Subject: Radio-controlled skydiver, frame for our orders

Hello,

There are two of us. We build radio-controlled skydivers to order, each one dressed and weighted for a single customer. A model aircraft drops the figure, and the owner then steers it under a canopy. We need a frame with its radio gear, about 50 a year. We add the head, suit, pack and canopy.

Our suits fit a 50 cm figure, sole to neck. The drop cradle takes 420 mm across with the arms raised. Frame and radio gear may weigh 1.1 kg; dressed and ballasted, the figure flies at up to 1.7 kg. Our heads have a 20 mm socket.

The hands start beside the head with bent elbows, as a jumper's do, and finish low with the arms nearly straight. Each pulls its own brake line with 3 N through at least 270 mm, in under half a second. The legs hang loose. They must lift until the thighs are level, and swing at least 25 degrees back.

The canopy hangs on two risers of 12 mm webbing, and opens with 10 g. Landings reach 20 g, sometimes on the knees. The pack closes with a cord loop under the seat, which pulls 22 N sideways on whatever holds it. The owner opens it by radio and must see that it is hooked up. If the signal is lost, the pack must open and the brakes must come off.

We want 30 minutes of use from a charge, and charging without undressing the figure. It lands in damp grass. Owners should be able to replace servos and battery themselves with gear from any hobby shop.

Materials and work should stay under 280 euros a frame. Every customer wants something changed, so we can't pay for tooling that fixes the shape.

Regards,
Jonas

# The design

**1. What the figure has to survive**

At 1.7 kg, a 10 g opening gives 1.7 × 9.81 × 10 = 167 N, or about 85 N on each riser. A 20 g landing gives 334 N, or about 165 N on each leg. If the figure comes down on its knees with the thighs 30° back, 165 N acts 60 mm behind the hip: 10 N m on each leg's stop. I also allow a 20 N knock on a fist.

**2. A frame that can change with each order**

At 50 a year, with changes for each customer, moulds are out. A printed shell needs no mould, but PETG is nearly twice as dense as birch plywood. I choose laser-cut 3 mm plywood with finger joints, and 6 mm where screws, pivots or stops need depth. A change costs a new cutting file.

The torso is a box of 113 × 160 × 56 mm. The servos set its depth: from the case's floor to the horn's screw head they take 45 mm of the 50 mm inside.

**3. Risers straight into the shoulders**

Two plywood yokes cross the torso and stick out as shoulder brackets. Each riser passes down through the top, under the front yoke's bar and up again. Anchoring it to the top alone would load only the top's glued edges; the front yoke adds a glue line some 70 mm long down each side. The bar is 18 mm deep and 3 mm thick: 85 N × 21.5 mm over 162 mm³ gives 11 MPa. Windows in front and back let fingers reach the loops.

**4. A long pull from one servo**

A rigid bent arm turning 80° lowers the hand by only 186 mm. A second servo at each elbow would reach further, but adds 65 g, its price and a moving cable to each arm.

Instead, a link runs from a fixed bolt on the shoulder bracket to a 24 mm lever on the forearm. As the arm drops 80°, the elbow opens 76°. The hand comes down about 310 mm and ends 13° from straight.

- **Torque:** the hand's steepest descent is 280 mm per radian of shoulder, so 3 N needs 0.84 N m. On 6 V the standard servo stalls at 2.6 N m; I count on a third of that for steady work. Its 20 mm crank and pushrod turn this into 0.92 N m at that place. The margin stays near a tenth through the middle of the stroke, before friction.
- **Speed:** the servo turns 86° at 0.16 s per 60°, or 0.23 s unloaded. Gearing down 2:1 would double the torque but take 0.46 s, leaving 0.04 s for the slowing under load.
- **Link:** it is 1.9 mm aluminium, 6.4 mm wide and 90.4 mm between pins, and buckles at π²EI/L² = 300 N. A 20 N knock puts 104 N on it with the arm raised. With the arm down the lever's effective length shrinks to 8.3 mm, and the same knock gives 275 N, close to that limit. At the fist's tip, 126 mm from the elbow, it gives 304 N and can buckle the link, which therefore needs a thicker or wider section before release.
- **Pivots:** brass bushes turn on hollow steel pins. The bolts tighten on the pins and leave the joints free. The upper-arm plates are 2 mm acetal.
- **Stop:** raised, the plates rest on two aluminium rings, so the jerk of an opening canopy bypasses the servo's gears.

**5. A pack pin that can be seen**

A micro servo draws a 1.6 mm spring-wire pin up through a brass guide in the seat. Shut, the pin stands 9 mm out under the seat, where the loop is hooked over it in sight. The 8 mm horn turns 90° and lifts it 11.3 mm, so the guide's flange strips the loop off. The loop bends the wire to about 100 MPa (22 N × 1.8 mm over 0.40 mm³). I estimate 12 N of drag, which needs 0.1 N m; the servo stalls at 0.38 N m.

**6. Loose hips with firm ends**

One 5 mm stainless axle carries both legs. Separate stubs would have to hold 3.7 N m in 7.8 mm of bush at each wall, prying with some 470 N. The torso sides are doubled round the axle.

Backward, a 9 mm thick tail on each thigh lands on a rubber pad 26 mm behind the axle: 10 N m / 0.026 m = 385 N, or 3.6 MPa on 9 × 12 mm. Forward, the thigh lies flat on a second pad. In the landing on the knees the axle sees 3.7 N m, or 300 MPa, so its bar must be cold drawn.

**7. Knees and ankles that give**

A hinge with a spring and stops would need several pieces at each joint. A bought rubber mount needs a screw and a nut: 20 × 25 mm with M6 at the knee, 15 × 15 mm with M4 at the ankle. At the knee, screw and stud also pass plywood keys tenoned into the limb's walls, so neither end plate there hangs on glue alone. The ankle plate does, but in flight it carries only the boot.

**8. Power without a cable across a joint**

All the gear sits in the torso. Five NiMH cells give 6 V and 1,600 mAh. At an estimated 2.2 A in use, that is 1.6 / 2.2 = 0.73 h. All three servos stalled draw 3.2 + 3.2 + 1.4 = 7.8 A, inside the switch's 10 A. The battery's own resettable fuse is rated at 7.3 A, so it could trip if such a stall lasted; the arms' end points are therefore set short of a stall. Two supply plugs share that current at the receiver. The charging socket is in one flank, the switch in the other. Foam holds battery, receiver and connector.

**Making**

- **Plywood:** laser; pivot seats are reamed and small screw holes drilled in jigs. Edges come out square, so thickened epoxy fills the wedges at sloping joints.
- **Forearm cheeks:** laser, then bevelled on the router.
- **Arm plates, elbow links, release plate:** laser, with their fits finished in jigs. The links are hard anodised.
- **Pivot pins, metal bushes, rings, pin guide, axle:** turned from bar.
- **Release pin:** bent from stainless spring wire.
- **Fists and boots:** printed in white resin and orange PETG, because their rounded shapes can't be cut from sheet.
- **Foam and rubber pads:** laser.
- **Varnish:** two coats of clear polyurethane, brushed over the glued plywood and the back cover, cut edges included. The legs are coated inside just before they close, with the glue faces left bare. Pin holes, bushes, rubber and foam stay clean. On some 0.3 m², at about 70 g/m² dry, it adds 20 g.
- **Bought:** servos, horns, ball links, receiver, battery, switch, sockets, rubber mounts, hip bushes, arm spacers, neck dowel and fasteners.

**Assembly and service**

1. Glue the seat rail and pin guide to the floor, then the torso round its shelves and servo tray. Add yokes, top and neck. Varnish the torso's lower end inside and, once it is dry, glue in the battery's foam. Add the cover's lugs and the plates for switch and socket, then varnish the rest of the torso.
2. Fit switch and charging socket. Put each arm servo in at the middle and slide it outward. The release servo follows on its plate.
3. Nut the rubber mounts to the shin's ends and close the shins. Aim boots and thighs, tighten their screws and close the thighs. Varnish the legs.
4. Glue and varnish the forearms, build the arms, slide them between the yokes, bolt them and fit the pushrods, then the servo horns.
5. Hang the legs on the axle and clip it.
6. Fit battery, radio, release horn and pin, then the back with four screws.

For service the back comes off. The battery has a pull tab, and the servos leave in reverse order.

**Check against the brief**

- **Height 50 cm:** met within 2%; 491 mm.
- **Width 420 mm, arms raised:** met; 378 mm over the fists.
- **Mass 1.1 kg:** estimated at 0.87 to 0.98 kg, varnish included. That leaves at least 0.12 kg for the second battery and the fused connection; to be weighed with them.
- **20 mm head socket:** met; the neck is 19.5 mm.
- **Hand travel 270 mm, arms bent then nearly straight:** met; about 310 mm.
- **3 N in half a second:** to be tested, both torque and time. The calculated steady torque is only about a tenth above the need, and friction comes off that. If it uses up the tenth, the arms need a stronger servo.
- **Leg swing:** met; 90° forward, 30° back.
- **12 mm risers:** met for webbing up to 1.5 mm thick; the slots are 13 × 2.5 mm with round ends.
- **10 g opening:** the bar is sound, at 11 MPa against some 30 MPa for birch plywood in the weaker direction of its plane; the glued joints are to be tested.
- **20 g landing:** to be tested. In a hard one the rubber joints fold and the figure lands on its knees. The axle is then the most stressed piece. I chose this for simple joints, but it stays open: Jonas has yet to say whether the legs may fold. If not, the knees and ankles need stiffer mounts, or hinges with springs and stops.
- **Pack release at 22 N, hook-up in sight:** visibility met; drag to be tested.
- **Lost signal:** the receiver's failsafe raises the arms and draws the pin; to be tested. Missed when the battery dies: it does neither, and 1.7 kg then falls with its pack shut. Before release the radio gear needs an independent second battery that takes over by itself and lasts until landing. Its size, its place and its charging with the suit on have to be worked out, and so has its way in: the first battery already takes both of the receiver's supply inputs.
- **30 minutes:** about 44 by estimate; to be tested.
- **Charging while dressed:** met only if the suit has an opening over the socket in the flank; Jonas still has to be asked for one.
- **Damp grass:** axle, pivot pins and arm bolts are stainless. Bare plywood would soak up water, most of all at its cut edges, so it is varnished there too; to be tested. The rubber mounts' plates are only blackened steel, and the screws, nuts, washers, pushrods and axle clips aren't specified as stainless: all need a rustproof grade or coating. Switch, charging socket, servos and receiver have no seal in the model, and need protection from splashes.
- **Replaceable gear:** met for the servos, with standard sizes and plugs; missed for the battery. A new one must be a flat pack of five 2/3 A cells, and may need an XT30 plug soldered on. Before release the frame needs a fused connection that takes a shop pack without soldering and bears the servos' peaks of up to 7.8 A. The servo plug on most such packs bears only 5 A at its peak, so another connector has to be found, with a fuse that holds through those peaks and room for both.
- **280 euros:** not costed; parts and work have to be priced before release. Sheet parts without moulds, one servo per arm and bought rubber joints serve it; the varnish, the second battery and the fused connection add to the bill.

The model still lacks the second battery, the fused connection, stiffer elbow links, and the protection from rust and splashes.

design.py (build123d, millimetres) builds the pieces and their assembly, and ends with product, the parts list, where each made piece names the folder of its shop programs. Its other words: bodies: what moves as one, the first standing still; joins: how the copies of a body hold; joints: a tree, each at 0 in the pose drawn; stops: copies that meet at the end of a range; loops: pins that close a linkage; cables: drawn only; order: each copy with the way it comes from, and how far; show: about six seconds of the product at work; stands: false if it is held, hung or bolted down; yearly: how many are made in a year; spec: the ratings, loads, sizes and flows of such a product; drives: what moves each axis; tools: tool points with their payload; balances: it walks, flies, swims or balances. Part 1 of 3:

FILE: design.py
"""Radio-controlled skydiver, 50 cm: a finger-jointed plywood frame with two servo-driven arms whose elbows open as they drop."""
from math import acos, atan2, cos, degrees, dist, hypot, radians, sin, tan

from build123d import *


# ---------------------------------------------------------------- sheet and fits
PLY, THIN_PLY, THICK_PLY, ACETAL, FOAM, RUBBER = 3, 2, 6, 2, 10, 2
ALLOY, THICK_ALLOY = 1.9, 3.04  # stock aluminium sheet
PLAY = 0.1  # on each finger, tab and slot; the thicknesses above are set to each batch of sheet
PRESS = 0.06  # by which a plastic bush is larger than its hole
GLUE_PLAY = 0.04  # by which a glued bush or pin is smaller than its hole
M3_HOLE, M4_HOLE, M6_HOLE = 3.2, 4.4, 6.6
SIDES = (1, -1)  # the figure's left is +x
LOW = (Align.CENTER, Align.CENTER, Align.MIN)
HIGH = (Align.CENTER, Align.CENTER, Align.MAX)

# ---------------------------------------------------------------- torso; heights count from its top edge
TOP = 470
TORSO_W, TORSO_H = 113, 160
TORSO_D = 56
FINGER_W, FINGER_H = TORSO_W / 5, TORSO_H / 7
INNER_X, INNER_Y = TORSO_W / 2 - PLY, TORSO_D / 2 - PLY
WINDOW_W, WINDOW_H, WINDOW_TOP = 80, 47, -22
SCORE_W, SCORE_SAG, SCORE_LINE, SCORE_DEEP = 33, 5.5, 0.45, 0.3  # scored line of the thumb notch
SCORE_R = (SCORE_W ** 2 / 4 + SCORE_SAG ** 2) / (2 * SCORE_SAG)
SCORE_CENTRE = (0, WINDOW_TOP - WINDOW_H - SCORE_SAG + SCORE_R)
SHELVES = (-80, -125.5)
SHELF_TAB = 10
SHELF_TAB_X = INNER_X - SHELF_TAB / 2
LEAD_WAY_W, SHELF_WEB = 63, 2.5  # open to the back, so that a servo slides along with its lead
FLOOR_TAB, FLOOR_TAB_YS = 12, (-12, 4)
NECK_D, NECK_DISCS, DOWEL_D, DOWEL_L = 19.5, 7, 6, 25
RISER_X, RISER_SLOT = 32, (13, 2.5)  # 12 mm risers loop under the bar of the front yoke
LUG_W, LUG_REACH, LUG_TAB, LUG_HOLE = 16, 15, 8, 7
LUG_X, LUG_Z = 30, -126
COVER_GAP, COVER_WINDOW = 0.2, (90, 58)
COVER_WINDOW_Z = -49
PILOT = 2  # for the tapping screws

# ---------------------------------------------------------------- arm; places count from the shoulder pivot, x outward
SHOULDER = (80, -29.5)
ARM_Y = 8  # the arms' middle plane
ANCHOR, HORN, ELBOW = (11.7, 23.2), (15.3, -15.7), (91.5, 0)
SPACERS = ((71.8, 13), (99.2, -13.2))
LEVER = (-2.7, -24)  # from the elbow
ARM_DROP, ELBOW_OPENS = 80, 76
ARM_GAP, ARM_FLOAT = 10, 0.5  # between the plates, and from plate to yoke
YOKE_GAP = ARM_GAP + 2 * (ACETAL + ARM_FLOAT)
YOKE_YS = (ARM_Y - (YOKE_GAP + PLY) / 2, ARM_Y + (YOKE_GAP + PLY) / 2)
YOKE_LOW, YOKE_BAR, YOKE_OPENING = -34.5, -21, 79
ANCHOR_R, SHOULDER_R = 5.5, 6.8
PLATE_SLANT, PLATE_TOP, PLATE_LOW, PLATE_END, PLATE_TAIL = 3, 22.3, -11.5, 104, -18
PLATE_CORNER, HORN_R, HORN_BLEND, TAIL_TOP = 2, 5.2, 5, 4
NOSE_STEP, NOSE_X, STOP_ANGLE, STOP_FACE = 1.5, 20, 55, 16
PIN_HOLE, PIN_D, PIN_BORE, PIN_MOUTH = 6, 5.95, 4.1, 0.1  # hollow pivot pins
BUSH_SEAT, BUSH_D, END_PLAY, EDGE = 8, 9.5, 0.25, 0.3
LINK_W, LINK_EYE, LINK_FLOAT, LINK_CLEAR = 6.4, 5, 0.25, 0.9  # it floats off the forearm and stands clear of the front plate
LEVER_HOLE, LEVER_SINK, LEVER_SEAT = 3.5, 4.9, 2.5  # the pin is glued in the forearm up to its shoulder; its sunk head keeps the link on
LEVER_PIN_L, LEVER_HEAD, LEVER_LAND = 8, 4.5, 0.1
LINK_HOLE, LEVER_PIN = 6.1, 3.35  # both eyes have room for their hard anodising
LEVER_SHANK, LEVER_NECK = LEVER_SEAT - GLUE_PLAY, ALLOY + LINK_FLOAT
LINK_Y = ARM_Y - ARM_GAP / 2 + LINK_CLEAR + ALLOY / 2
CORE_Y = LINK_Y + ALLOY / 2 + LINK_FLOAT + THICK_PLY / 2
FOREARM_LEAN, FOREARM_L, WRIST_W = 1, 85, 14.5
FOREARM_W, FOREARM_WIDEST, HUB_R, LEVER_W = 25.5, 18, 10.7, 6.6
LIGHTENING = ((27.5, 3.6), (39, 6.3), (66, 3.5))  # height and radius
CHEEK_ARC, CHEEK_APEX, CHEEK_BEVEL = 14, 37.5, 1.5
TENON_W, TENON_L = 11, 10

# ---------------------------------------------------------------- fist; x outward, the palm toward -y
CUFF_W, CUFF_D, CUFF_H, CUFF_R = 21, 17, 12, 6
PALM = ((11, 0, 0, 19, 15), (16, 0.5, 0, 22.5, 16), (22, 1, 0.5, 27, 18), (28, 1.5, 0.5, 27.5, 18), (34, 1, 1, 24, 15), (37.5, 0.5, 1.5, 17, 9))  # z, x, y, width, depth
FINGERS = (  # knuckle, middle joint, tip: x, y, z, radius
    ((-6.5, 4.5, 37, 3.6), (-5.5, -5, 36.5, 3.4), (-4.6, -6.8, 27.5, 3)),
    ((0, 5, 37.8, 3.7), (0.4, -5.5, 37.4, 3.5), (-0.6, -7.3, 26.5, 3.1)),
    ((6.2, 4.5, 36.6, 3.6), (6.3, -5.5, 36.8, 3.4), (3.4, -7.6, 27, 3)),
    ((11.8, 3.5, 32.6, 3.4), (11.8, -5, 32.8, 3.2), (7.9, -7.2, 24.8, 2.9)))
THUMB = ((-6.8, -3.5, 22.5, 6.6), (-10, -6, 30.5, 4.3), (-8, -9.5, 37, 3.8), (-1.4, -10.8, 36.4, 3))
HEEL = ((-3.5, -4.8, 18.6, 5.1), (7.6, -3.8, 19.4, 4.5))
LINE_HOLE, LINE_AT = 2, (0.5, 29)  # the brake line's way through the grip

# ---------------------------------------------------------------- thigh; x outward and down from the hip axis
HIP_DROP, LOBE_R, LOBE_ROOT = 16, 18, 24
HIP_Z = TOP - TORSO_H - HIP_DROP
HIP_AHEAD, HIP_BACK, THIGH_RAKE = 90, 30, 6  # the swing from plumb
THIGH_D = 2 * (HIP_DROP - RUBBER)  # swung right forward, the thigh's front lies flat on its pad
RAIL_FRONT, RAIL_BACK, RAIL_TAB, RAIL_WAIST = 14, 34, 16, 60  # the seat rail takes the legs' backward stops
RAIL_Y, RAIL_LOW = (RAIL_FRONT + RAIL_BACK) / 2, -TORSO_H - THICK_PLY
EAR_BACK, EAR_ABOVE, EAR_BELOW, EAR_RISE, EAR_R = 38, 8, 12, 20, 4  # round the rail's mortise, from the torso's lower edge
PAD, PAD_X, FRONT_PAD_Y = 14, 41, -20
BLOCK_LOW = -45
THIGH_IN, THIGH_OUT, THIGH_TOP, CROTCH, KINK = 1.1, 47.5, 4.5, 9, 17.5
KNEE_X, KNEE_W, THIGH_H, THIGH_FINGER = 52.5, 28.5, 119.5, 24
HIP_TABS = {"inner": (-3.5, 7.5), "outer": (-2, 6)}
INNER_CROWN, CROWN_R = 11, 2
KNEE_PLATE = (30, THIGH_D + 1)
THIGH_PLUG, THIGH_KEY, THIGH_KEY_SPAN, THIGH_KEY_X = (19.5, 21.4), (21.5, 21.6), 28, -1.7
KEY_TAB, KEY_TAB_Y = 6, 6.5  # each knee plate is bolted to a key with four tenons in the limb's walls
THIGH_KEY_Z = THICK_PLY + PLY / 2  # above the knee plate
THIGH_SLOPE = tan(radians(THIGH_RAKE))
KNEE_Y = -THIGH_H * THIGH_SLOPE
AXLE_D, AXLE_HOLE, AXLE_L, AXLE_CHAMFER = 5, 5.1, 118, 0.5
HIP_BUSH_D, HIP_BUSH_L, HIP_FLANGE, HIP_FLANGE_T, HIP_PLAY = 7, 11, 11, 1, 0.2
LOBE_SEAT, LOBE_BUSH_X = 7, THIGH_OUT + HIP_FLANGE_T + HIP_PLAY
CLIP_GROOVE, GROOVE_W, CLIP_T, CLIP_X = 4, 0.8, 0.7, TORSO_W / 2 + HIP_PLAY  # DIN 6799

# ---------------------------------------------------------------- shin and foot
KNEE_BUFFER = dict(d=20, h=25, plate=2, thread=6, stud=18, tapped=6, flats=10)
ANKLE_BUFFER = dict(d=15, h=15, plate=1.5, thread=4, stud=10, tapped=4, flats=7)
KNEE_Z = HIP_Z - THIGH_H - PLY - KNEE_BUFFER["h"]  # the buffer's seat on the shin
SHIN_H, SHIN_TOP_W, SHIN_LOW_W, SHIN_D, SHIN_RAKE, TOE_OUT, SHIN_FINGERS = 104, 28, 25.5, 27, 20, 6, 7
SHIN_CAP, ANKLE_TAB = (29.5, 32), 10
SHIN_SLOPE = tan(radians(SHIN_RAKE))
SHIN_HALF = SHIN_D / 2 / cos(radians(SHIN_RAKE))  # level half depth
SHIN_ROOM = (SHIN_D - 2 * PLY) / cos(radians(SHIN_RAKE)) - PLY * SHIN_SLOPE - PLAY
SHIN_INSIDE, SHIN_KEY_Z = 21.7, 1.5 * PLY  # the key lies this far under the cap
SHIN_DROP = PLY * sin(radians(SHIN_RAKE))  # a square-cut edge meets the level plate with one corner
SHIN_L = (SHIN_H - SHIN_DROP) / cos(radians(SHIN_RAKE))
SHIN_TAPER = degrees(atan2((SHIN_TOP_W - SHIN_LOW_W) / 2, SHIN_H))
ANKLE_Y = (SHIN_H - PLY / 2) * SHIN_SLOPE
ANKLE_Z = KNEE_Z - PLY - SHIN_H - ANKLE_BUFFER["h"]  # the buffer's seat in the foot
FOOT_W, FOOT_H, TOE, HEEL_Y, COLLAR = 20.5, 27.5, -51, 13.5, 10.8
TOE_H, INSTEP, SOLE_SINK, FOOT_ROUND = 10, 17, 2.5, 5.5
FOOT_BORE, FOOT_GRIP, SUNK_HEAD = 9.4, 8.5, 8.96  # an ISO 10642 M4 screw clamps the boot from its sole

# ---------------------------------------------------------------- drives and radio gear, all
SERVO = dict(long=40.4, wide=20, ears=54.5, ear=2.5, pitch=49.5, across=10, hole=4.4, up=10, down=26.7, axis=10.1,
             boss=13, boss_h=1.6, gear=10, spline=5.9, teeth=25, spline_h=3.8, screw=3, wire=1.3, boot=3, boot_z=4)  # standard servo
MICRO = dict(long=22.8, wide=12, ears=32.3, ear=2, pitch=27.8, across=0, hole=2.2, up=8.5, down=19.5, axis=6,
             boss=9, boss_h=1.2, gear=5.6, spline=4.8, teeth=21, spline_h=3.5, screw=2, wire=1.1, boot=2.5, boot_z=4)  # micro servo
SERVO_AT, MICRO_Z, SERVO_FIT = (23, -92.5), -104, 0.5
SERVO_MIDDLE, MICRO_MIDDLE = SERVO_AT[1] + SERVO["axis"] - SERVO["long"] / 2, MICRO_Z - MICRO["axis"] + MICRO["long"] / 2
TRAY_BACK, TRAY_TOP, TRAY_LOW, TRAY_TAB, TRAY_TABS = 2.2, -72.5, -134.5, 14, (-91, -115)
TRAY_Y = TRAY_BACK - THICK_PLY / 2
LEAD_SLOT, LEAD_Z = 8, -120  # an arm servo goes in at the middle, its lead through the slot, and slides outward
MOUNT_X, MOUNT_W, MOUNT_END, MOUNT_ARMS, MOUNT_TAP = 8.5, 8, 4, (-3.5, 34.5), 2  # the release servo's plate
MICRO_Y = TRAY_BACK + THICK_ALLOY
CRANK_R, CRANK_ANGLE, CRANK_T, HORN_WEB = 20, 55, 3, 1.2
CRANK_BACK = TRAY_BACK + SERVO["up"] + SERVO["boss_h"] + SERVO["spline_h"] + HORN_WEB
CRANK_PIN = (SERVO_AT[0] + CRANK_R * cos(radians(CRANK_ANGLE)), SERVO_AT[1] + CRANK_R * sin(radians(CRANK_ANGLE)))
CRANK_BALL_Y = 11.3  # clear of the heads of the servo's screws
BALL_D, BALL_NECK, EYE_D, EYE_T, SHANK_D, SHANK_L, SHANK_TAP, ROD_L = 7, 5, 9.4, 4.5, 5.7, 24, 14, 40
ROD_SLOT, ROD_SLOT_AT = (12, 34), (8.5, -56.5)  # a pushrod joins the ball link under each arm to its servo
RELEASE_R, RELEASE_TURN, RELEASE_HORN_T, RELEASE_TIP, RELEASE_HOLE = 8, 90, 1.5, 2.3, 1.8
RELEASE_BACK = MICRO_Y + MICRO["up"] + MICRO["boss_h"] + MICRO["spline_h"] + HORN_WEB
RELEASE_AT = (RELEASE_R * cos(radians(RELEASE_TURN / 2)), MICRO_Z - RELEASE_R * sin(radians(RELEASE_TURN / 2)))
WIRE_D, WIRE_BEND, WIRE_L, WIRE_HOOK, WIRE_TIP = 1.6, 2.4, 67, 5, 0.4
WIRE_Y = RELEASE_BACK + WIRE_BEND
GUIDE_D, GUIDE_HOLE, GUIDE_BORE, GUIDE_FLANGE, GUIDE_FLANGE_T = 4.9, 5, 2, 8, 1.5
GUIDE_X, GUIDE_LOW = (RELEASE_AT[0] + RELEASE_R) / 2, RAIL_LOW - GUIDE_FLANGE_T  # the horn's arc swings the pin equally to either side
GUIDE_AT, LOOP_AT = (GUIDE_X, (GUIDE_LOW + PLY - TORSO_H) / 2), (GUIDE_X, GUIDE_LOW - 1.5)
CELL_D, CELL_L, CELLS, BATTERY_Z, SQUEEZE = 17, 30, 5, -145, 0.6  # five 2/3 A cells
TAPE_W, TAPE_T, TAPE_TAB = 10, 0.2, (9, 12)  # round the pack; its folded end is a pull tab
BATTERY_Y = TAPE_T - INNER_Y
RECEIVER, RECEIVER_X, RECEIVER_WELL = (35, 19, 13), -15.5, 5
PLUG, PLUG_PITCH, PLUG_PIN, PLUG_GRIP, PLUGS = (2.4, 7.8, 14), 2.54, 0.64, 0.6, 5  # three-pin servo plug
PLUG_XS = tuple(RECEIVER_X + RECEIVER[0] / 2 - 3.5 - k * PLUG_PITCH for k in range(PLUGS))
RECEIVER_TOP, RECEIVER_Y, PLUG_WAY = -139, INNER_Y - FOAM, 16
PANEL_AT, PANEL_OPENING = (15, -103), (16, 22)  # y and height of the switch and the charging socket, sunk in the sides
PANEL_PLATE, PANEL_SHIFT = (22, 29), -1
PANEL_FIT = 0.2  # on the cut-outs for switch and socket
SWITCH_X = INNER_X - PLY  # a frame sinks the rocker 1 under the flank
XT30, XT30_AT, XT30_Y, XT30_PITCH = (10.2, 5.2, 10), (28, -135), 21, 5  # XT30 battery connector
FOAM_TOP, FOAM_FLOOR, LEAD_BAY, PIN_WAY = LUG_Z - LUG_W / 2, PLY - TORSO_H, (11, 37, -151), 7  # the bay's sides and floor
FUSE, FUSE_PITCH, FUSE_LEAD, FUSE_WIRE = (12.2, 7.4, 3), 5.1, 6, 0.5  # radial resettable fuse

# ---------------------------------------------------------------- rocker switch and charging socket as sold
SWITCH_L = 21  # rim length, in front of the panel
SWITCH_W = 15  # rim width
SWITCH_RIM = 2  # rim thickness
SWITCH_CUT_L = 19.2  # cut-out length
SWITCH_CUT_W = 13  # cut-out width
SWITCH_PANEL_MIN = 0.8  # thinnest panel
SWITCH_PANEL_MAX = 2.5  # thickest panel
SWITCH_DEPTH = 12.5  # body depth behind the panel's front, without the tabs
SWITCH_TILT = 10  # tilt of the rocker to either side
SWITCH_TAB_W = 4.8  # width of the push-on tabs
SWITCH_TAB_L = 7.5  # length of the tabs
SWITCH_TABS = [[0, 0], [7, 0]]  # tabs' places, x and y
JACK_PIN = 1.3  # centre pin
JACK_MOUTH = 3.9  # opening for the plug
JACK_FLANGE = 10.2  # flange diameter
JACK_FLANGE_H = 1.5  # flange height
JACK_NECK = 8  # major diameter of the neck's thread
JACK_FLATS = 7.3  # across the neck's two flats
JACK_LEN = 12  # neck length behind the panel's front
JACK_DEEP = 9  # depth that the plug enters
JACK_PANEL = 2  # panel thickness
JACK_NUT = 10  # nut, across flats
JACK_NUT_H = 2  # nut height
JACK_TAGS = [[0, 0], [0, -2.6], [0, 2.6]]  # solder tags, as [x, y]: centre pin, sleeve, switch
JACK_TAG = [1.6, 0.3, 5]  # tag: width, thickness, length


# ================================================================ shared features
def turned(point, angle):
    """A point turned about the origin."""
    return tuple(Vector(point).rotate(Axis.Z, angle))[:2]


def plus(a, b):
    return a[0] + b[0], a[1] + b[1]


def heading(a, b):
    return degrees(atan2(b[1] - a[1], b[0] - a[0]))


def outline(*corners):
    """Adds a polygon to the open sketch, whichever way round its corners run."""
    area = sum(a[0] * b[1] - b[0] * a[1] for a, b in zip(corners, corners[1:] + corners[:1]))
    Polygon(*(corners if area > 0 else corners[::-1]), align=None)


def notches(a, b, spans):
    """Cuts finger notches one sheet deep along the edge from a to b; the spans count from a."""
    for start, end in spans:
        with Locations(Location(plus(a, turned(((start + end) / 2, 0), heading(a, b))), heading(a, b))):
            Rectangle(end - start + PLAY, 2 * PLY, mode=Mode.SUBTRACT)


def every_other(pitch, count, first, start=0):
    return [(start + k * pitch, start + (k + 1) * pitch) for k in range(first, count, 2)]


def slots(places, width, height):
    with Locations(*places):
        Rectangle(width + PLAY, height + PLAY, mode=Mode.SUBTRACT)


def tabs(places, width, height):
    with Locations(*places):
        Rectangle(width, height)


def holes(places, diameter):
    with Locations(*places):
        Circle(diameter / 2, mode=Mode.SUBTRACT)


def taper(a, ra, b, rb, mode=Mode.ADD):
    """Two circles and the web between their tangents."""
    way, spread = heading(a, b), degrees(acos((ra - rb) / dist(a, b)))
    for centre, radius in ((a, ra), (b, rb)):
        with Locations(centre):
            Circle(radius, mode=mode)
    Polygon(*[plus(c, turned((r, 0), way + k * spread)) for c, r, k in ((a, ra, -1), (b, rb, -1), (b, rb, 1), (a, ra, 1))], align=None, mode=mode)


def nearest(sketch, *points):
    return [sketch.vertices().sort_by_distance((*p, 0))[0] for p in points]


def break_rims(part, size=EDGE):
    """Chamfers the circular edges at both ends of a turned piece."""
    levels = part.edges().filter_by(GeomType.CIRCLE).group_by(Axis.Z)
    chamfer(levels[0] + levels[-1], size)


# ================================================================ torso
def make_torso_front():
    half = TORSO_W / 2
    with BuildPart() as front:
        with BuildSketch():
            Rectangle(TORSO_W, TORSO_H, align=(Align.CENTER, Align.MAX))
            for x in (-half, half):
                notches((x, 0), (x, -TORSO_H), every_other(FINGER_H, 7, 1))
            for z in (0, -TORSO_H):
                notches((-half, z), (half, z), every_other(FINGER_W, 5, 1))
            with Locations((0, WINDOW_TOP - WINDOW_H / 2)):
                Rectangle(WINDOW_W, WINDOW_H, mode=Mode.SUBTRACT)
            slots([(0, z) for z in SHELVES], FINGER_W, PLY)
        extrude(amount=PLY)
        with BuildSketch(Plane.XY.offset(PLY)):
            with Locations(SCORE_CENTRE):
                Circle(SCORE_R + SCORE_LINE / 2)
                Circle(SCORE_R - SCORE_LINE / 2, mode=Mode.SUBTRACT)
            with Locations((0, WINDOW_TOP - WINDOW_H)):
                Rectangle(WINDOW_W, 2 * SCORE_SAG, align=(Align.CENTER, Align.MAX), mode=Mode.INTERSECT)
        extrude(amount=-SCORE_DEEP, mode=Mode.SUBTRACT)
    return front.part


def hip_lobe(root):
    """Adds the lobe that hangs from the height root, and its ear behind the torso."""
    centre, ear = (0, root - HIP_DROP), (EAR_BACK, HIP_DROP - EAR_BELOW)
    front, back = (turned((LOBE_R, 0), heading((0, 0), p) - degrees(acos(LOBE_R / hypot(*p)))) for p in ((LOBE_ROOT, HIP_DROP), ear))
    outline((-LOBE_ROOT, root), plus(centre, (-front[0], front[1])), plus(centre, back), plus(centre, ear), (EAR_BACK, root))
    with Locations(centre):
        Circle(LOBE_R)


def make_torso_side():
    """A side wall: x runs backward."""
    with BuildPart() as side:
        with BuildSketch() as plan:
            Rectangle(TORSO_D, TORSO_H, align=(Align.CENTER, Align.MAX))
            hip_lobe(-TORSO_H)
            ear = [(TORSO_D / 2, EAR_RISE - TORSO_H), (EAR_BACK, EAR_ABOVE - TORSO_H), (EAR_BACK, -EAR_BELOW - TORSO_H)]
            outline(*ear, (TORSO_D / 2, -TORSO_H))
            fillet(nearest(plan, *ear), EAR_R)
            holes([(0, -TORSO_H - HIP_DROP)], LOBE_SEAT)
            slots([(RAIL_Y, RAIL_LOW + THICK_PLY / 2)], RAIL_TAB, THICK_PLY)
            notches((-TORSO_D / 2, 0), (-TORSO_D / 2, -TORSO_H), every_other(FINGER_H, 7, 0))
            notches((ARM_Y, 0), (ARM_Y + 1, 0), [(-(YOKE_GAP + PLY) / 2, (YOKE_GAP + PLY) / 2)])
            slots([(y, 0) for y in YOKE_YS], PLY, -2 * YOKE_LOW - PLAY)
            slots([(y, PLY / 2 - TORSO_H) for y in FLOOR_TAB_YS], FLOOR_TAB, PLY)
            slots([((TRAY_BACK - THICK_PLY - INNER_Y) / 2, z) for z in SHELVES], SHELF_TAB, PLY)
            slots([(TRAY_Y, z) for z in TRAY_TABS], THICK_PLY, TRAY_TAB)
            slots([(INNER_Y - THICK_PLY / 2, LUG_Z)], THICK_PLY, LUG_TAB)
            with Locations(ROD_SLOT_AT):
                RectangleRounded(*ROD_SLOT, 2, mode=Mode.SUBTRACT)
            with Locations(PANEL_AT):
                RectangleRounded(*PANEL_OPENING, 1, mode=Mode.SUBTRACT)
        extrude(amount=PLY)
    return side.part


def make_switch_frame():
    with BuildPart() as frame:
        with BuildSketch():
            with Locations((PANEL_SHIFT, 0)):
                RectangleRounded(*PANEL_PLATE, 1)
            RectangleRounded(*PANEL_OPENING, 1, mode=Mode.SUBTRACT)
        extrude(amount=PLY)
    return frame.part


def make_switch_plate():  # thin enough for the switch to snap in
    with BuildPart() as plate:
        with BuildSketch():
            with Locations((PANEL_SHIFT, 0)):
                RectangleRounded(*PANEL_PLATE, 1)
            Rectangle(SWITCH_CUT_W, SWITCH_CUT_L + PANEL_FIT, mode=Mode.SUBTRACT)
        extrude(amount=THIN_PLY)
    return plate.part


def make_socket_plate():  # two flats keep the charging socket from turning
    with BuildSketch() as hole:
        Circle((JACK_NECK + PANEL_FIT) / 2)
        Rectangle(2 * JACK_NECK, JACK_FLATS + PANEL_FIT, mode=Mode.INTERSECT)
    with BuildPart() as plate:
        with BuildSketch():
            with Locations((PANEL_SHIFT, 0)):
                RectangleRounded(*PANEL_PLATE, 1)
            add(hole.sketch, mode=Mode.SUBTRACT)
        extrude(amount=THIN_PLY)
    return plate.part


def make_lobe_doubler():
    with BuildPart() as doubler:
        with BuildSketch() as plan:
            hip_lobe(HIP_DROP)
            fillet(nearest(plan, (EAR_BACK, HIP_DROP - EAR_BELOW)), EAR_R)
            with Locations((0, HIP_DROP)):
                Rectangle(TORSO_D, LOBE_R, align=(Align.CENTER, Align.MIN), mode=Mode.SUBTRACT)
            slots([(RAIL_Y, HIP_DROP)], RAIL_TAB, 2 * THICK_PLY)
            holes([(0, 0)], LOBE_SEAT)
        extrude(amount=PLY)
    return doubler.part


def torso_deck():
    """Adds the outline that top and floor share, with their two fingers in the front."""
    with Locations((0, PLY / 2)):
        Rectangle(2 * INNER_X, TORSO_D - PLY)
    tabs([(k * FINGER_W, -INNER_Y) for k in SIDES], FINGER_W - PLAY, 2 * PLY)


def make_torso_top():
    with BuildPart() as top:
        with BuildSketch():
            torso_deck()
            tabs([(k * INNER_X, ARM_Y) for k in SIDES], 2 * PLY, YOKE_GAP - PLAY)
            holes([(0, 0)], DOWEL_D + PLAY)
            slots([(k * LUG_X, INNER_Y - THICK_PLY / 2) for k in SIDES], LUG_TAB, THICK_PLY)
            with Locations(*[(k * RISER_X, YOKE_YS[0] + j * (PLY + RISER_SLOT[1]) / 2) for k in SIDES for j in SIDES]):
                SlotOverall(*RISER_SLOT, mode=Mode.SUBTRACT)
        extrude(amount=PLY)
    return top.part


def make_torso_floor():
    with BuildPart() as floor:
        with BuildSketch():
            torso_deck()
            tabs([(k * INNER_X, y) for k in SIDES for y in FLOOR_TAB_YS], 2 * PLY, FLOOR_TAB - PLAY)
            holes([(GUIDE_X, WIRE_Y)], GUIDE_HOLE)
        extrude(amount=PLY)
    return floor.part


def make_seat_rail():  # lies under the floor, with a tenon in each side's ear
    flare = RAIL_BACK - TORSO_D / 2
    with BuildPart() as rail:
        with BuildSketch():
            outline((0, RAIL_FRONT), (INNER_X - PLY, RAIL_FRONT), (INNER_X - PLY, RAIL_BACK), (RAIL_WAIST / 2, RAIL_BACK),
                    (RAIL_WAIST / 2 - flare, TORSO_D / 2), (0, TORSO_D / 2))
            mirror(about=Plane.YZ)
            tabs([(k * INNER_X, RAIL_Y) for k in SIDES], 2 * PLY, RAIL_TAB - PLAY)
            holes([(GUIDE_X, WIRE_Y)], GUIDE_HOLE)
        extrude(amount=THICK_PLY)
    return rail.part


def make_hip_pad():  # 70 Shore A
    with BuildPart() as pad:
        with BuildSketch():
            RectangleRounded(PAD, PAD, 1)
        extrude(amount=RUBBER)
    return pad.part


def make_shelf():
    """Braces the servo tray against the front."""
    back = TRAY_BACK - THICK_PLY
    middle = (back - INNER_Y) / 2
    with BuildPart() as shelf:
        with BuildSketch():
            with Locations((0, middle)):
                Rectangle(2 * INNER_X, back + INNER_Y)
            tabs([(0, -INNER_Y)], FINGER_W - PLAY, 2 * PLY)
            tabs([(k * INNER_X, middle) for k in SIDES], 2 * PLY, SHELF_TAB - PLAY)
            tabs([(k * SHELF_TAB_X, back) for k in SIDES], SHELF_TAB, 2 * THICK_PLY)
            slots([(0, back)], LEAD_WAY_W, 2 * (back + INNER_Y - SHELF_WEB))
        extrude(amount=PLY)
    return shelf.part


def ear_holes(unit):
    """A servo's ear holes, from its output."""
    middle = unit["axis"] - unit["long"] / 2
    return sorted({(middle + k * unit["pitch"] / 2, j * unit["across"] / 2) for k in SIDES for j in SIDES})


def servo_screws():
    return [(k * SERVO_AT[0] + across, SERVO_AT[1] + along) for k in SIDES for along, across in ear_holes(SERVO)]


def micro_screws():
    return [(0, MICRO_Z - along) for along, _ in ear_holes(MICRO)]


def mount_screws():
    return [(MOUNT_X, SERVO_MIDDLE + k * SERVO["pitch"] / 2) for k in SIDES]


def make_servo_tray():  # one window takes the three servos and their leads, so that no plug has to pass a hole
    with BuildPart() as tray:
        with BuildSketch():
            with Locations((0, (TRAY_TOP + TRAY_LOW) / 2)):
                Rectangle(2 * INNER_X, TRAY_TOP - TRAY_LOW)
            tabs([(k * INNER_X, z) for k in SIDES for z in TRAY_TABS], 2 * PLY, TRAY_TAB - PLAY)
            slots([(k * SHELF_TAB_X, z) for k in SIDES for z in SHELVES], SHELF_TAB, PLY)
            with Locations((0, SERVO_MIDDLE)):
                Rectangle(2 * SERVO_AT[0] + SERVO["wide"] + SERVO_FIT, SERVO["long"] + SERVO_FIT, mode=Mode.SUBTRACT)
                Rectangle(LEAD_SLOT, TRAY_TOP - TRAY_LOW, align=(Align.CENTER, Align.MIN), mode=Mode.SUBTRACT)
            holes(servo_screws() + mount_screws(), PILOT)
        extrude(amount=THICK_PLY)
    return tray.part


def make_release_plate():  # open to one side, so that the servo is screwed on with its lead
    reach, span = MOUNT_ARMS
    with BuildPart() as plate:
        with BuildSketch() as plan:
            with Locations((MOUNT_X, SERVO_MIDDLE)):
                Rectangle(MOUNT_W, SERVO["pitch"] + 2 * MOUNT_END)
            with Locations((reach, MICRO_MIDDLE)):
                Rectangle(MOUNT_X - reach, span, align=(Align.MIN, Align.CENTER))
            fillet(plan.vertices(), 1.5)
            with Locations((0, MICRO_MIDDLE)):
                Rectangle(MICRO["wide"] + SERVO_FIT, MICRO["long"] + SERVO_FIT, mode=Mode.SUBTRACT)
            holes(mount_screws(), M3_HOLE)
            holes(micro_screws(), MOUNT_TAP)
        extrude(amount=THICK_ALLOY)
    return plate.part


def yoke_pins():
    """Shoulder pivots and link anchors."""
    return [(k * x, z) for k in SIDES for x, z in (SHOULDER, plus(SHOULDER, ANCHOR))]


def yoke(low):
    """Both shoulder brackets and the bar between them; its legs reach down to the height low."""
    anchor = plus(SHOULDER, ANCHOR)
    crown = anchor[1] + ANCHOR_R
    with BuildPart() as part:
        with BuildSketch() as plan:
            outline((0, -PLY), (INNER_X, -PLY), (INNER_X, crown), (anchor[0], crown), anchor, (SHOULDER[0], YOKE_LOW),
                    (INNER_X, YOKE_LOW), (INNER_X, low), (YOKE_OPENING / 2, low), (YOKE_OPENING / 2, YOKE_BAR), (0, YOKE_BAR))
            taper(SHOULDER, SHOULDER_R, anchor, ANCHOR_R)
            fillet(nearest(plan, (SHOULDER[0] - SHOULDER_R, YOKE_LOW)), SHOULDER_R)
            mirror(about=Plane.YZ)
            holes(yoke_pins(), PIN_HOLE)
        extrude(amount=PLY)
    return part.part


def make_front_yoke():
    return yoke(TRAY_TOP)


def make_rear_yoke():
    return yoke(YOKE_LOW - PLY)


def make_neck_disc():
    with BuildPart() as disc:
        with BuildSketch():
            Circle(NECK_D / 2)
            holes([(0, 0)], DOWEL_D + PLAY)
        extrude(amount=PLY)
    return disc.part


def make_cover_lug():
    with BuildPart() as lug:
        with BuildSketch() as plan:
            Rectangle(LUG_REACH, LUG_W, align=(Align.MIN, Align.CENTER))
            fillet(plan.vertices().group_by(Axis.X)[-1], 5)
            tabs([(0, 0)], 2 * PLY, LUG_TAB - PLAY)
            holes([(LUG_HOLE, 0)], PILOT)
        extrude(amount=THICK_PLY)
    return lug.part


def cover_screws():
    return [(k * LUG_X, -PLY - LUG_HOLE) for k in SIDES] + [(k * (INNER_X - LUG_HOLE), LUG_Z) for k in SIDES]


def make_back_cover():  # fits with either face out
    with BuildPart() as cover:
        with BuildSketch():
            with Locations((0, -TORSO_H / 2)):
                RectangleRounded(2 * (INNER_X - COVER_GAP), TORSO_H - 2 * (PLY + COVER_GAP), 1)
            with Locations((0, COVER_WINDOW_Z)):
                RectangleRounded(*COVER_WINDOW, 2, mode=Mode.SUBTRACT)
            holes(cover_screws(), M3_HOLE)
        extrude(amount=PLY)
    return cover.part


def foam_block(left, right, roof=FOAM_TOP):
    """Adds a block that stands on the torso's floor."""
    with Locations(((left + right) / 2, (FOAM_FLOOR + roof) / 2)):
        RectangleRounded(right - left, roof - FOAM_FLOOR, 1)


def foam_notch(left, right, floor):
    with Locations(((left + right) / 2, floor)):
        Rectangle(right - left, FOAM_TOP - FOAM_FLOOR, align=(Align.CENTER, Align.MIN), mode=Mode.SUBTRACT)


def receiver_nest():
    """Cuts the receiver's window and the way for its plugs."""
    end = RECEIVER_X + (RECEIVER[0] - SQUEEZE) / 2
    with Locations((RECEIVER_X, RECEIVER_TOP - RECEIVER[2] / 2)):
        Rectangle(RECEIVER[0] - SQUEEZE, RECEIVER[2], mode=Mode.SUBTRACT)
    foam_notch(end - PLUG_WAY, end, RECEIVER_TOP - 1)


def make_battery_cradle():
    with BuildPart() as cradle:
        with BuildSketch():
            foam_block(-INNER_X, INNER_X, SHELVES[1] - PLY / 2)
            with Locations((0, BATTERY_Z)):
                SlotOverall(CELLS * CELL_D - SQUEEZE, CELL_D - SQUEEZE, mode=Mode.SUBTRACT)
        extrude(amount=FOAM)
    return cradle.part


def make_receiver_pad():  # keeps the battery forward; its bay takes the battery's slack lead and pull tab
    with BuildPart() as pad:
        with BuildSketch():
            foam_block(-INNER_X, INNER_X)
            receiver_nest()
            foam_notch(*LEAD_BAY)
        extrude(amount=FOAM)
    return pad.part


def make_rear_pad():  # the release pin runs free between it and the plug pad; both fit under the cover lugs
    with BuildPart() as pad:
        with BuildSketch():
            foam_block(-INNER_X, RECEIVER_X + RECEIVER[0] / 2 - 1)
            receiver_nest()
        extrude(amount=FOAM)
    return pad.part


def make_plug_pad():  # grips the mated battery connector, which lifts out to be parted with both hands
    half = (XT30[0] - SQUEEZE) / 2
    with BuildPart() as pad:
        with BuildSketch():
            foam_block(GUIDE_X + PIN_WAY / 2, INNER_X)
            foam_notch(XT30_AT[0] - half, XT30_AT[0] + half, LEAD_BAY[2])
        extrude(amount=FOAM)
    return pad.part


# ================================================================ arm
def make_arm_plate():
    """Front and rear plate of the upper arm. The slope under its nose lands on a stop ring when the arm is raised."""
    contact = plus(turned(ANCHOR, PLATE_SLANT), turned((BUSH_D / 2, 0), -STOP_ANGLE))
    nose_z = PLATE_TOP - NOSE_STEP
    nose = (contact[0] + (nose_z - contact[1]) * tan(radians(STOP_ANGLE)), nose_z)
    heel = plus(contact, turned((-STOP_FACE, 0), 90 - STOP_ANGLE))
    corners = [(PLATE_END, PLATE_TOP), (PLATE_END, PLATE_LOW), (PLATE_TAIL, PLATE_LOW), (PLATE_TAIL, TAIL_TOP), heel]
    edge = corners + [nose, (NOSE_X, nose_z), (NOSE_X + 2 * NOSE_STEP, PLATE_TOP)]
    with BuildPart() as plate:
        with BuildSketch() as plan:
            outline(*[turned(p, -PLATE_SLANT) for p in edge])
            fillet(nearest(plan, *[turned(p, -PLATE_SLANT) for p in corners]), PLATE_CORNER)
            with Locations(HORN):
                Circle(HORN_R)
            fillet(nearest(plan, *[(HORN[0] + k * HORN_R, PLATE_LOW) for k in SIDES]), HORN_BLEND)
            holes([(0, 0)], BUSH_SEAT)
            holes([ELBOW], PIN_HOLE)
            holes([HORN, *SPACERS], M3_HOLE)
        extrude(amount=ACETAL)
    return plate.part


LEVER_AT = plus(ELBOW, LEVER)
LINK_L = round(dist(ANCHOR, LEVER_AT), 2)
CORE_PIN = turned(LEVER, FOREARM_LEAN)


def make_elbow_link():
    """A knock on the fist puts it in compression; it buckles at 300 N."""
    with BuildPart() as link:
        with BuildSketch() as plan:
            SlotCenterPoint((LINK_L / 2, 0), (LINK_L, 0), LINK_W)
            Circle(LINK_EYE)
            fillet(nearest(plan, *[(LINK_EYE, k * LINK_W / 2) for k in SIDES]), LINK_EYE)
            holes([(0, 0)], LINK_HOLE)
        extrude(amount=ALLOY)
        with Locations((LINK_L, 0, ALLOY)):
            CounterSinkHole(LEVER_HOLE / 2, LEVER_SINK / 2, counter_sink_angle=90)
    return link.part


def make_lever_pin():
    """Its head's face on z = 0, its shank toward +z."""
    cone = (LEVER_HEAD - LEVER_PIN) / 2
    with BuildPart() as pin:
        with BuildSketch(Plane.XZ):
            outline((0, 0), (LEVER_HEAD / 2, 0), (LEVER_HEAD / 2, LEVER_LAND), (LEVER_PIN / 2, LEVER_LAND + cone), (LEVER_PIN / 2, LEVER_NECK),
                    (LEVER_SHANK / 2, LEVER_NECK), (LEVER_SHANK / 2, LEVER_PIN_L), (0, LEVER_PIN_L))
        revolve(axis=Axis.Z)
        chamfer(pin.edges().group_by(Axis.Z)[-1], EDGE)
    return pin.part


def forearm_blade():
    """Adds the taper from the forearm's widest place to the wrist."""
    outline((-FOREARM_W / 2, FOREARM_WIDEST), (FOREARM_W / 2, FOREARM_WIDEST), (WRIST_W / 2, FOREARM_L), (-WRIST_W / 2, FOREARM_L))


def make_forearm_core():
    with BuildPart() as core:
        with BuildSketch():
            forearm_blade()
            outline((-HUB_R, 0), (HUB_R, 0), (FOREARM_W / 2, FOREARM_WIDEST), (-FOREARM_W / 2, FOREARM_WIDEST))
            Circle(HUB_R)
            taper((0, 0), LEVER_W * 0.75, CORE_PIN, LEVER_W / 2)
            tabs([(0, FOREARM_L)], TENON_W, 2 * TENON_L)
            for (low, low_r), (high, high_r) in zip(LIGHTENING, LIGHTENING[1:]):
                taper((0, low), low_r, (0, high), high_r, Mode.SUBTRACT)
            holes([(0, 0)], BUSH_SEAT)
            holes([CORE_PIN], LEVER_SEAT)
        extrude(amount=THICK_PLY)
    return core.part


def make_forearm_cheek():
    with BuildPart() as cheek:
        with BuildSketch():
            forearm_blade()
        extrude(amount=PLY)
        chamfer(cheek.faces().sort_by(Axis.Z)[-1].edges().sort_by(SortBy.LENGTH)[-2:], CHEEK_BEVEL)
        with BuildSketch():  # clears the arm plates as the elbow turns
            with Locations((0, CHEEK_APEX - CHEEK_ARC)):
                Circle(CHEEK_ARC)
        extrude(amount=PLY, mode=Mode.SUBTRACT)
    return cheek.part


def digit(joints):
    """Adds a finger: a ball at each joint and a cone from each to the next."""
    for x, y, z, radius in joints:
        with Locations((x, y, z)):
            Sphere(radius)
    for a, b in zip(joints, joints[1:]):
        with Locations(Plane(a[:3], z_dir=Vector(b[:3]) - Vector(a[:3]))):
            Cone(a[3] * 0.93, b[3] * 0.93, dist(a[:3], b[:3]), align=LOW)


def make_left_fist():
    with BuildPart() as fist:
        for z, x, y, width, depth in PALM:
            with BuildSketch(Plane.XY.offset(z)):
                with Locations((x, y)):
                    RectangleRounded(width, depth, 0.42 * depth)
        loft()
        with BuildSketch():
            RectangleRounded(CUFF_W, CUFF_D, CUFF_R)
        extrude(amount=CUFF_H)
        fillet([f for f in fist.faces().filter_by(Plane.XY) if abs(f.center().Z - CUFF_H) < 0.01][0].outer_wire().edges(), 0.8)
        for joints in (HEEL, *FINGERS, THUMB):
            digit(joints)
        Box(TENON_W + 0.3, THICK_PLY + 0.3, TENON_L + 0.5, align=LOW, mode=Mode.SUBTRACT)
        with Locations((0, *LINE_AT)):
            Cylinder(LINE_HOLE / 2, 2 * CUFF_W, rotation=(0, 90, 0), mode=Mode.SUBTRACT)
    return fist.part


def make_right_fist():
    with BuildPart() as fist:
        add(make_left_fist())
        mirror(about=Plane.YZ, mode=Mode.REPLACE)
    return fist.part


# The pins pass right through, so that a bolt tightens on steel and leaves its joint's end play.
# Turned sleeves: bore, diameter and length of each step from z = 0 upward, chamfer of the bore
SPIGOT_L = ACETAL + ARM_FLOAT - END_PLAY
SEAT_D = BUSH_SEAT - GLUE_PLAY
SHOULDER_PIN = (PIN_BORE, [(PIN_D, YOKE_GAP + 2 * PLY)], PIN_MOUTH)
ELBOW_PIN = (PIN_BORE, [(PIN_D, ARM_GAP + 2 * ACETAL)], PIN_MOUTH)
SHOULDER_BUSH = (PIN_HOLE, [(SEAT_D, SPIGOT_L), (BUSH_D, ARM_GAP), (SEAT_D, SPIGOT_L)], EDGE)
ELBOW_FLANGE = LINK_CLEAR + ALLOY + LINK_FLOAT - END_PLAY
ELBOW_BUSH = (PIN_HOLE, [(BUSH_D, ELBOW_FLANGE), (SEAT_D, ARM_GAP - 2 * END_PLAY - ELBOW_FLANGE)], EDGE)
FRONT_RING = (PIN_HOLE, [(BUSH_D, ARM_FLOAT + ACETAL + LINK_CLEAR - END_PLAY)], EDGE)
REAR_RING = (PIN_HOLE, [(BUSH_D, YOKE_GAP - FRONT_RING[1][0][1] - ALLOY - 2 * END_PLAY)], EDGE)
LOBE_BUSH = (AXLE_HOLE, [(BUSH_D, INNER_X - PLY - LOBE_BUSH_X), (LOBE_SEAT - GLUE_PLAY, 2 * PLY)], AXLE_CHAMFER)
PIN_GUIDE = (GUIDE_BORE, [(GUIDE_FLANGE, GUIDE_FLANGE_T), (GUIDE_D, THICK_PLY + PLY)], EDGE)


def sleeve(bore, steps, mouth):
    with BuildPart() as part:
        z = 0
        for diameter, length in steps:
            with Locations((0, 0, z)):
                Cylinder(diameter / 2, length, align=LOW)
            z += length
        break_rims(part)
        Cylinder(bore / 2, z, align=LOW, mode=Mode.SUBTRACT)
        chamfer(part.edges().filter_by(GeomType.CIRCLE).group_by(SortBy.RADIUS)[0], mouth)
    return part.part


def make_shoulder_pin():
    return sleeve(*SHOULDER_PIN)


def make_elbow_pin():
    return sleeve(*ELBOW_PIN)


def make_shoulder_bush():
    return sleeve(*SHOULDER_BUSH)


def make_elbow_bush():
    return sleeve(*ELBOW_BUSH)


def make_front_stop_ring():
    return sleeve(*FRONT_RING)


def make_rear_stop_ring():
    return sleeve(*REAR_RING)


def make_lobe_bush():  # lines the doubler up with the side while the glue sets, and spaces the thigh
    return sleeve(*LOBE_BUSH)


def make_pin_guide():  # its flange strips the pack's closing loop off the pin
    return sleeve(*PIN_GUIDE)


# ================================================================ leg
def thigh_length(y):
    """From the hip axis down the thigh to the level knee plate, y behind the thigh's middle."""
    return THIGH_H / cos(radians(THIGH_RAKE)) - y * THIGH_SLOPE


# Upper and lower end of each wall's outer face.
WALLS = {"inner": ((THIGH_IN, -CROTCH), (KNEE_X - KNEE_W / 2, -thigh_length(0))),
         "outer": ((THIGH_OUT, -KINK), (KNEE_X + KNEE_W / 2, -thigh_length(0)))}


def splay(wall):
    return heading(*WALLS[wall]) + 90


def wall_fingers(wall):
    """The two fingers of a thigh wall, from its upper end; the lower one runs out at the knee."""
    end = dist(*WALLS[wall])
    return [(end - 3 * THIGH_FINGER, end - 2 * THIGH_FINGER), (end - THIGH_FINGER, end + PLY)]


def thigh_panel(length, tail=False):
    low = {wall: (top[0] + (length + top[1]) * tan(radians(splay(wall))), -length) for wall, (top, _) in WALLS.items()}
    with BuildPart() as panel:
        with BuildSketch():
            outline((THIGH_IN, THIGH_TOP), WALLS["inner"][0], low["inner"], low["outer"], WALLS["outer"][0], (THIGH_OUT, THIGH_TOP))
            for wall, (top, end) in WALLS.items():
                notches(top, end, wall_fingers(wall))
                notches((top[0], 0), top, [HIP_TABS[wall]])
            if tail:
                slots([(THIGH_OUT, 0)], 2 * (PLY + THICK_PLY), 2 * KINK)
        extrude(amount=PLY)
    return panel.part


def make_thigh_front():
    return thigh_panel(thigh_length(PLY - THIGH_D / 2))


def make_thigh_back():
    return thigh_panel(thigh_length(THIGH_D / 2), tail=True)


def thigh_wall(wall):
    """x runs backward. Its square-cut ends meet hip cheek and knee plate with one corner; the key's tenons cross it aslant."""
    angle, top, half = radians(splay(wall)), WALLS[wall][0], THIGH_D / 2
    start, short = (PLY * tan(angle), 0) if wall == "inner" else (0, PLY * sin(angle))
    end = {y: (thigh_length(y) + top[1] - short) / cos(angle) for y in (-half, half)}
    (a, b), (c, _) = wall_fingers(wall)
    key_z = THIGH_KEY_Z / cos(radians(THIGH_RAKE)) + short - PLY / 2 * sin(angle)
    mortises = [Location((y, (key_z - thigh_length(y) - top[1]) / cos(angle)), THIGH_RAKE) for y in (-KEY_TAB_Y, KEY_TAB_Y)]
    with BuildPart() as part:
        with BuildSketch():
            outline((-half, -start), (-half, -end[-half]), (half, -end[half]), (half, -start))
            for y in (-half, half):
                notches((y, 0), (y, -1), [(0, a), (b, c)])
            slots(mortises, KEY_TAB + PLAY, PLY * (1 + sin(angle)) / cos(angle))
        extrude(amount=PLY)
    return part.part


def make_inner_thigh_wall():
    return thigh_wall("inner")


def make_outer_thigh_wall():
    return thigh_wall("outer")


def hip_head(low, tail):
    """The outline of a piece between the thigh's panels, from the height low up to its crown over the axle.

    Its tail lands flat on the rear pad."""
    half, stop, swing = THIGH_D / 2 - PLY, HIP_DROP - THICK_PLY - RUBBER, radians(HIP_BACK)
    root, tip = (half, (stop - half * sin(swing)) / cos(swing)), turned((RAIL_BACK, stop), -HIP_BACK)
    heel = (tip[0] - (tip[1] + KINK) * tan(swing), -KINK)
    with BuildSketch(mode=Mode.PRIVATE) as plan:
        outline((-half, low), (half, low), (half, INNER_CROWN), (-half, INNER_CROWN))
        fillet(plan.vertices().group_by(Axis.Y)[-1], CROWN_R)
        if tail:
            outline((half, -KINK), heel, tip, root)
            fillet(nearest(plan, heel, tip, root), CROWN_R)
        holes([(0, 0)], HIP_BUSH_D)
    return plan.sketch


def hip_cheek(wall):
    """Carries a hip bush."""
    low, (start, end) = WALLS[wall][0][1], HIP_TABS[wall]
    head = hip_head(low, wall == "outer")
    with BuildPart() as cheek:
        with BuildSketch():
            add(head)
            tabs([(k * (THIGH_D - PLY) / 2, -(start + end) / 2) for k in (SIDES if wall == "inner" else [-1])], PLY, end - start - PLAY)
        extrude(amount=PLY)
    return cheek.part


def make_hip_block():  # widens the tail and the bush's seat, and leads their load into the panels
    head = hip_head(BLOCK_LOW, True)
    with BuildPart() as block:
        extrude(head, amount=THICK_PLY)
    return block.part


def make_inner_hip_cheek():
    return hip_cheek("inner")


def make_outer_hip_cheek():
    return hip_cheek("outer")


def end_plate(width, depth, shift=0, thick=PLY):
    with BuildPart() as plate:
        with BuildSketch():
            with Locations((0, shift)):
                RectangleRounded(width, depth, 1)
            holes([(0, 0)], M6_HOLE)
        extrude(amount=thick)
    return plate.part


def end_key(width, depth, span, middle):
    """Lies across a limb, with two tenons in each side wall."""
    with BuildPart() as key:
        with BuildSketch():
            tabs([middle], width, depth)
            tabs([plus(middle, (0, k * KEY_TAB_Y)) for k in SIDES], span, KEY_TAB - PLAY)
            holes([(0, 0)], M6_HOLE)
        extrude(amount=PLY)
    return key.part


def nut_plug(width, depth, shift, buffer):
    """Fits inside the shin. The nut is tightened to the next flat on the bench; this is glued over it, and locks it."""
    with BuildPart() as plug:
        with BuildSketch():
            with Locations((0, shift)):
                RectangleRounded(width, depth, 1)
            RegularPolygon((buffer["flats"] + PLAY) / 2, 6, major_radius=False, mode=Mode.SUBTRACT)
        extrude(amount=PLY)
    return plug.part


def make_knee_plate():
    return end_plate(*KNEE_PLATE)


def make_thigh_plug():
    return end_plate(*THIGH_PLUG, THICK_PLY / 2 * THIGH_SLOPE, THICK_PLY)


def make_thigh_key():
    return end_key(*THIGH_KEY, THIGH_KEY_SPAN, (THIGH_KEY_X, THIGH_KEY_Z * THIGH_SLOPE))


def make_shin_cap():
    return end_plate(*SHIN_CAP)


def make_shin_spacer():
    return end_plate(SHIN_INSIDE, SHIN_ROOM, (SHIN_KEY_Z - PLY) * SHIN_SLOPE)


def make_shin_key():
    return end_key(SHIN_INSIDE, SHIN_ROOM, SHIN_INSIDE + 2 * PLY, (0, SHIN_KEY_Z * SHIN_SLOPE))


def make_shin_plug():
    return nut_plug(SHIN_INSIDE, SHIN_ROOM, (SHIN_KEY_Z + PLY) * SHIN_SLOPE, KNEE_BUFFER)


def make_ankle_plug():
    return nut_plug(SHIN_LOW_W - 2 * PLY, SHIN_ROOM, -PLY * SHIN_SLOPE, ANKLE_BUFFER)


def make_shin_panel():
    """Front and back of the shin."""
    with BuildPart() as panel:
        with BuildSketch():
            outline((-SHIN_TOP_W / 2, 0), (-SHIN_LOW_W / 2, -SHIN_L), (SHIN_LOW_W / 2, -SHIN_L), (SHIN_TOP_W / 2, 0))
            for k in SIDES:
                notches((k * SHIN_TOP_W / 2, 0), (k * SHIN_LOW_W / 2, -SHIN_L), every_other(SHIN_L / SHIN_FINGERS, SHIN_FINGERS, 0))
        extrude(amount=PLY)
    return panel.part

def make_shin_side():
    """A parallelogram, x backward: the shin rakes back between two level plates."""
    back = SHIN_H * SHIN_SLOPE
    with BuildPart() as side:
        with BuildSketch():
            outline((-SHIN_HALF, 0), (back - SHIN_HALF, -SHIN_H), (back + SHIN_HALF, -SHIN_H), (SHIN_HALF, 0))
            for y, start in ((-SHIN_HALF, PLY * SHIN_SLOPE), (SHIN_HALF, 0)):
                notches((y, 0), (y + back, -SHIN_H), every_other(SHIN_L / SHIN_FINGERS, SHIN_FINGERS, 1, start))
            notches((ANKLE_Y, -SHIN_H), (ANKLE_Y + 1, -SHIN_H), [(-ANKLE_TAB / 2, ANKLE_TAB / 2)])
            slots([(SHIN_KEY_Z * SHIN_SLOPE + k * KEY_TAB_Y, -SHIN_KEY_Z) for k in SIDES], KEY_TAB, PLY)
        extrude(amount=PLY)
    return side.part


def make_ankle_plate():
    with BuildPart() as plate:
        with BuildSketch():
            Rectangle(SHIN_LOW_W - 2 * PLY, SHIN_ROOM)
            tabs([(0, 0)], SHIN_LOW_W, ANKLE_TAB - PLAY)
            holes([(0, 0)], M4_HOLE)
        extrude(amount=PLY)
    return plate.part


def make_foot():
    """A boot about the ankle's axis, its toe toward -y."""
    nose = (TOE_H + SOLE_SINK) / 2 - 0.2
    with BuildPart() as foot:
        with BuildSketch(Plane.YZ) as profile:
            outline((TOE, -SOLE_SINK), (HEEL_Y, -SOLE_SINK), (COLLAR, FOOT_H), (-COLLAR, FOOT_H), (-COLLAR - 1, INSTEP), (TOE, TOE_H - 1))
            fillet(nearest(profile, (HEEL_Y, -SOLE_SINK), (-COLLAR, INSTEP)), 8)
            fillet(profile.vertices().group_by(Axis.X)[0], nose - 0.3)
        extrude(amount=FOOT_W / 2, both=True)
        flanks = foot.faces().filter_by(Plane.YZ).sort_by(SortBy.AREA)[-2:]
        fillet([e for f in flanks for e in f.edges() if e.center().Z < FOOT_H - 0.01], FOOT_ROUND)
        fillet(foot.faces().sort_by(Axis.Z)[-1].edges(), 1.5)
        split(bisect_by=Plane.XY)
        with Locations((0, 0, ANKLE_Z)):
            Cylinder(ANKLE_BUFFER["d"] / 2 + 0.5, FOOT_H, align=LOW, mode=Mode.SUBTRACT)
        with Locations((0, 0, ANKLE_Z - FOOT_GRIP - (FOOT_BORE - SUNK_HEAD) / 2)):
            Cylinder(FOOT_BORE / 2, FOOT_H, align=HIGH, mode=Mode.SUBTRACT)
            Cone(FOOT_BORE / 2, M4_HOLE / 2, (FOOT_BORE - M4_HOLE) / 2, align=LOW, mode=Mode.SUBTRACT)
            Cylinder(M4_HOLE / 2, FOOT_H, align=LOW, mode=Mode.SUBTRACT)
    return foot.part


def make_hip_axle():  # a clip outside each lobe keeps it in
    with BuildPart() as axle:
        Cylinder(AXLE_D / 2, AXLE_L)
        break_rims(axle, AXLE_CHAMFER)
        with Locations(*[(0, 0, k * (CLIP_X + CLIP_T / 2)) for k in SIDES]):
            Cylinder(AXLE_D, GROOVE_W, mode=Mode.SUBTRACT)
            Cylinder(CLIP_GROOVE / 2, GROOVE_W)
    return axle.part


def make_release_pin():
    """Wire with a Z-bend that passes the horn along y at the origin; the long leg hangs behind it."""
    half = WIRE_BEND + RELEASE_HORN_T / 2
    with BuildPart() as pin:
        with BuildLine():
            FilletPolyline((0, half, -WIRE_L), (0, half, 0), (0, -half, 0), (0, -half, WIRE_HOOK), radius=WIRE_BEND)
        with BuildSketch(Plane((0, half, -WIRE_L))):
            Circle(WIRE_D / 2)
        sweep()
        chamfer([edge for face in pin.faces().filter_by(GeomType.PLANE) for edge in face.edges()], WIRE_TIP)
    return pin.part


# ================================================================ bought units
def servo_case(unit):
    """Ears' underside on z = 0, the output on the z axis, the lead at +x."""
    middle, height = unit["axis"] - unit["long"] / 2, unit["up"] + unit["down"]
    with BuildPart() as case:
        with Locations((middle, 0, -unit["down"])):
            Box(unit["long"], unit["wide"], height, align=LOW)
        fillet(case.edges().filter_by(Axis.Z), unit["wide"] * 0.05)
        for z in (unit["up"] - 0.14 * height, 0.25 * height - unit["down"]):  # seams of lid and floor
            with BuildSketch(Plane.XY.offset(z)):
                with Locations((middle, 0)):
                    Rectangle(unit["long"] + 1, unit["wide"] + 1)
                    Rectangle(unit["long"] - 0.5, unit["wide"] - 0.5, mode=Mode.SUBTRACT)
            extrude(amount=0.25, mode=Mode.SUBTRACT)
        with BuildSketch():
            with Locations((middle, 0)):
                RectangleRounded(unit["ears"], unit["wide"], unit["wide"] * 0.08)
            holes(ear_holes(unit), unit["hole"])
        extrude(amount=unit["ear"])
        with BuildSketch(Plane.XY.offset(unit["up"])):
            Circle(unit["boss"] / 2)
            with Locations((-unit["boss"] / 2 - unit["gear"] * 0.15, 0)):
                Circle(unit["gear"] / 2)
        extrude(amount=unit["boss_h"])
        with Locations((0, 0, unit["up"] + unit["boss_h"])):
            Hole(unit["spline"] / 2 + 0.05, 2)
        with Locations((unit["axis"] + unit["boot"], 0, unit["boot_z"] - unit["down"])):  # the lead's boot
            Box(unit["boot"], 3 * unit["wire"] + 2.4, unit["wire"] + 1.8, align=(Align.MAX, Align.CENTER, Align.CENTER))
            Box(3, 3 * unit["wire"] + 0.6, unit["wire"] + 0.6, mode=Mode.SUBTRACT)
    return case.part


def spline(unit, play=0):
    """The section of a servo's splined output."""
    radii = (unit["spline"] / 2 + play, unit["spline"] * 0.45 + play)
    outline(*[turned((radii[k % 2], 0), k * 180 / unit["teeth"]) for k in range(2 * unit["teeth"])])


def servo_output(unit):
    collar = unit["up"] + unit["boss_h"]
    with BuildPart() as output:
        with Locations((0, 0, collar - 2)):
            Cylinder(unit["spline"] / 2, 2.4, align=LOW)
        with BuildSketch(Plane.XY.offset(collar + 0.4)):
            spline(unit)
        extrude(amount=unit["spline_h"] - 0.4)
        with Locations((0, 0, collar + unit["spline_h"])):
            Hole(unit["screw"] / 2, unit["spline_h"] + 1)
    return output.part


def servo_horn(unit, radius, thick, tip, hole):
    """A single arm along +x, in the servo's coordinates."""
    seat, hub = unit["up"] + unit["boss_h"] + unit["spline_h"], unit["spline"] / 2 + 1.5
    with BuildPart() as horn:
        with BuildSketch(Plane.XY.offset(seat + HORN_WEB)):
            taper((0, 0), hub, (radius, 0), tip)
            holes([(radius, 0)], hole)
        extrude(amount=-thick)
        with Locations((0, 0, seat + HORN_WEB)):
            Cylinder(hub, unit["spline_h"] + HORN_WEB - 0.5, align=HIGH)
            Hole(unit["screw"] / 2 + 0.1)
        with BuildSketch(Plane.XY.offset(seat)):
            spline(unit, 0.02)
        extrude(amount=-unit["spline_h"], mode=Mode.SUBTRACT)
    return horn.part
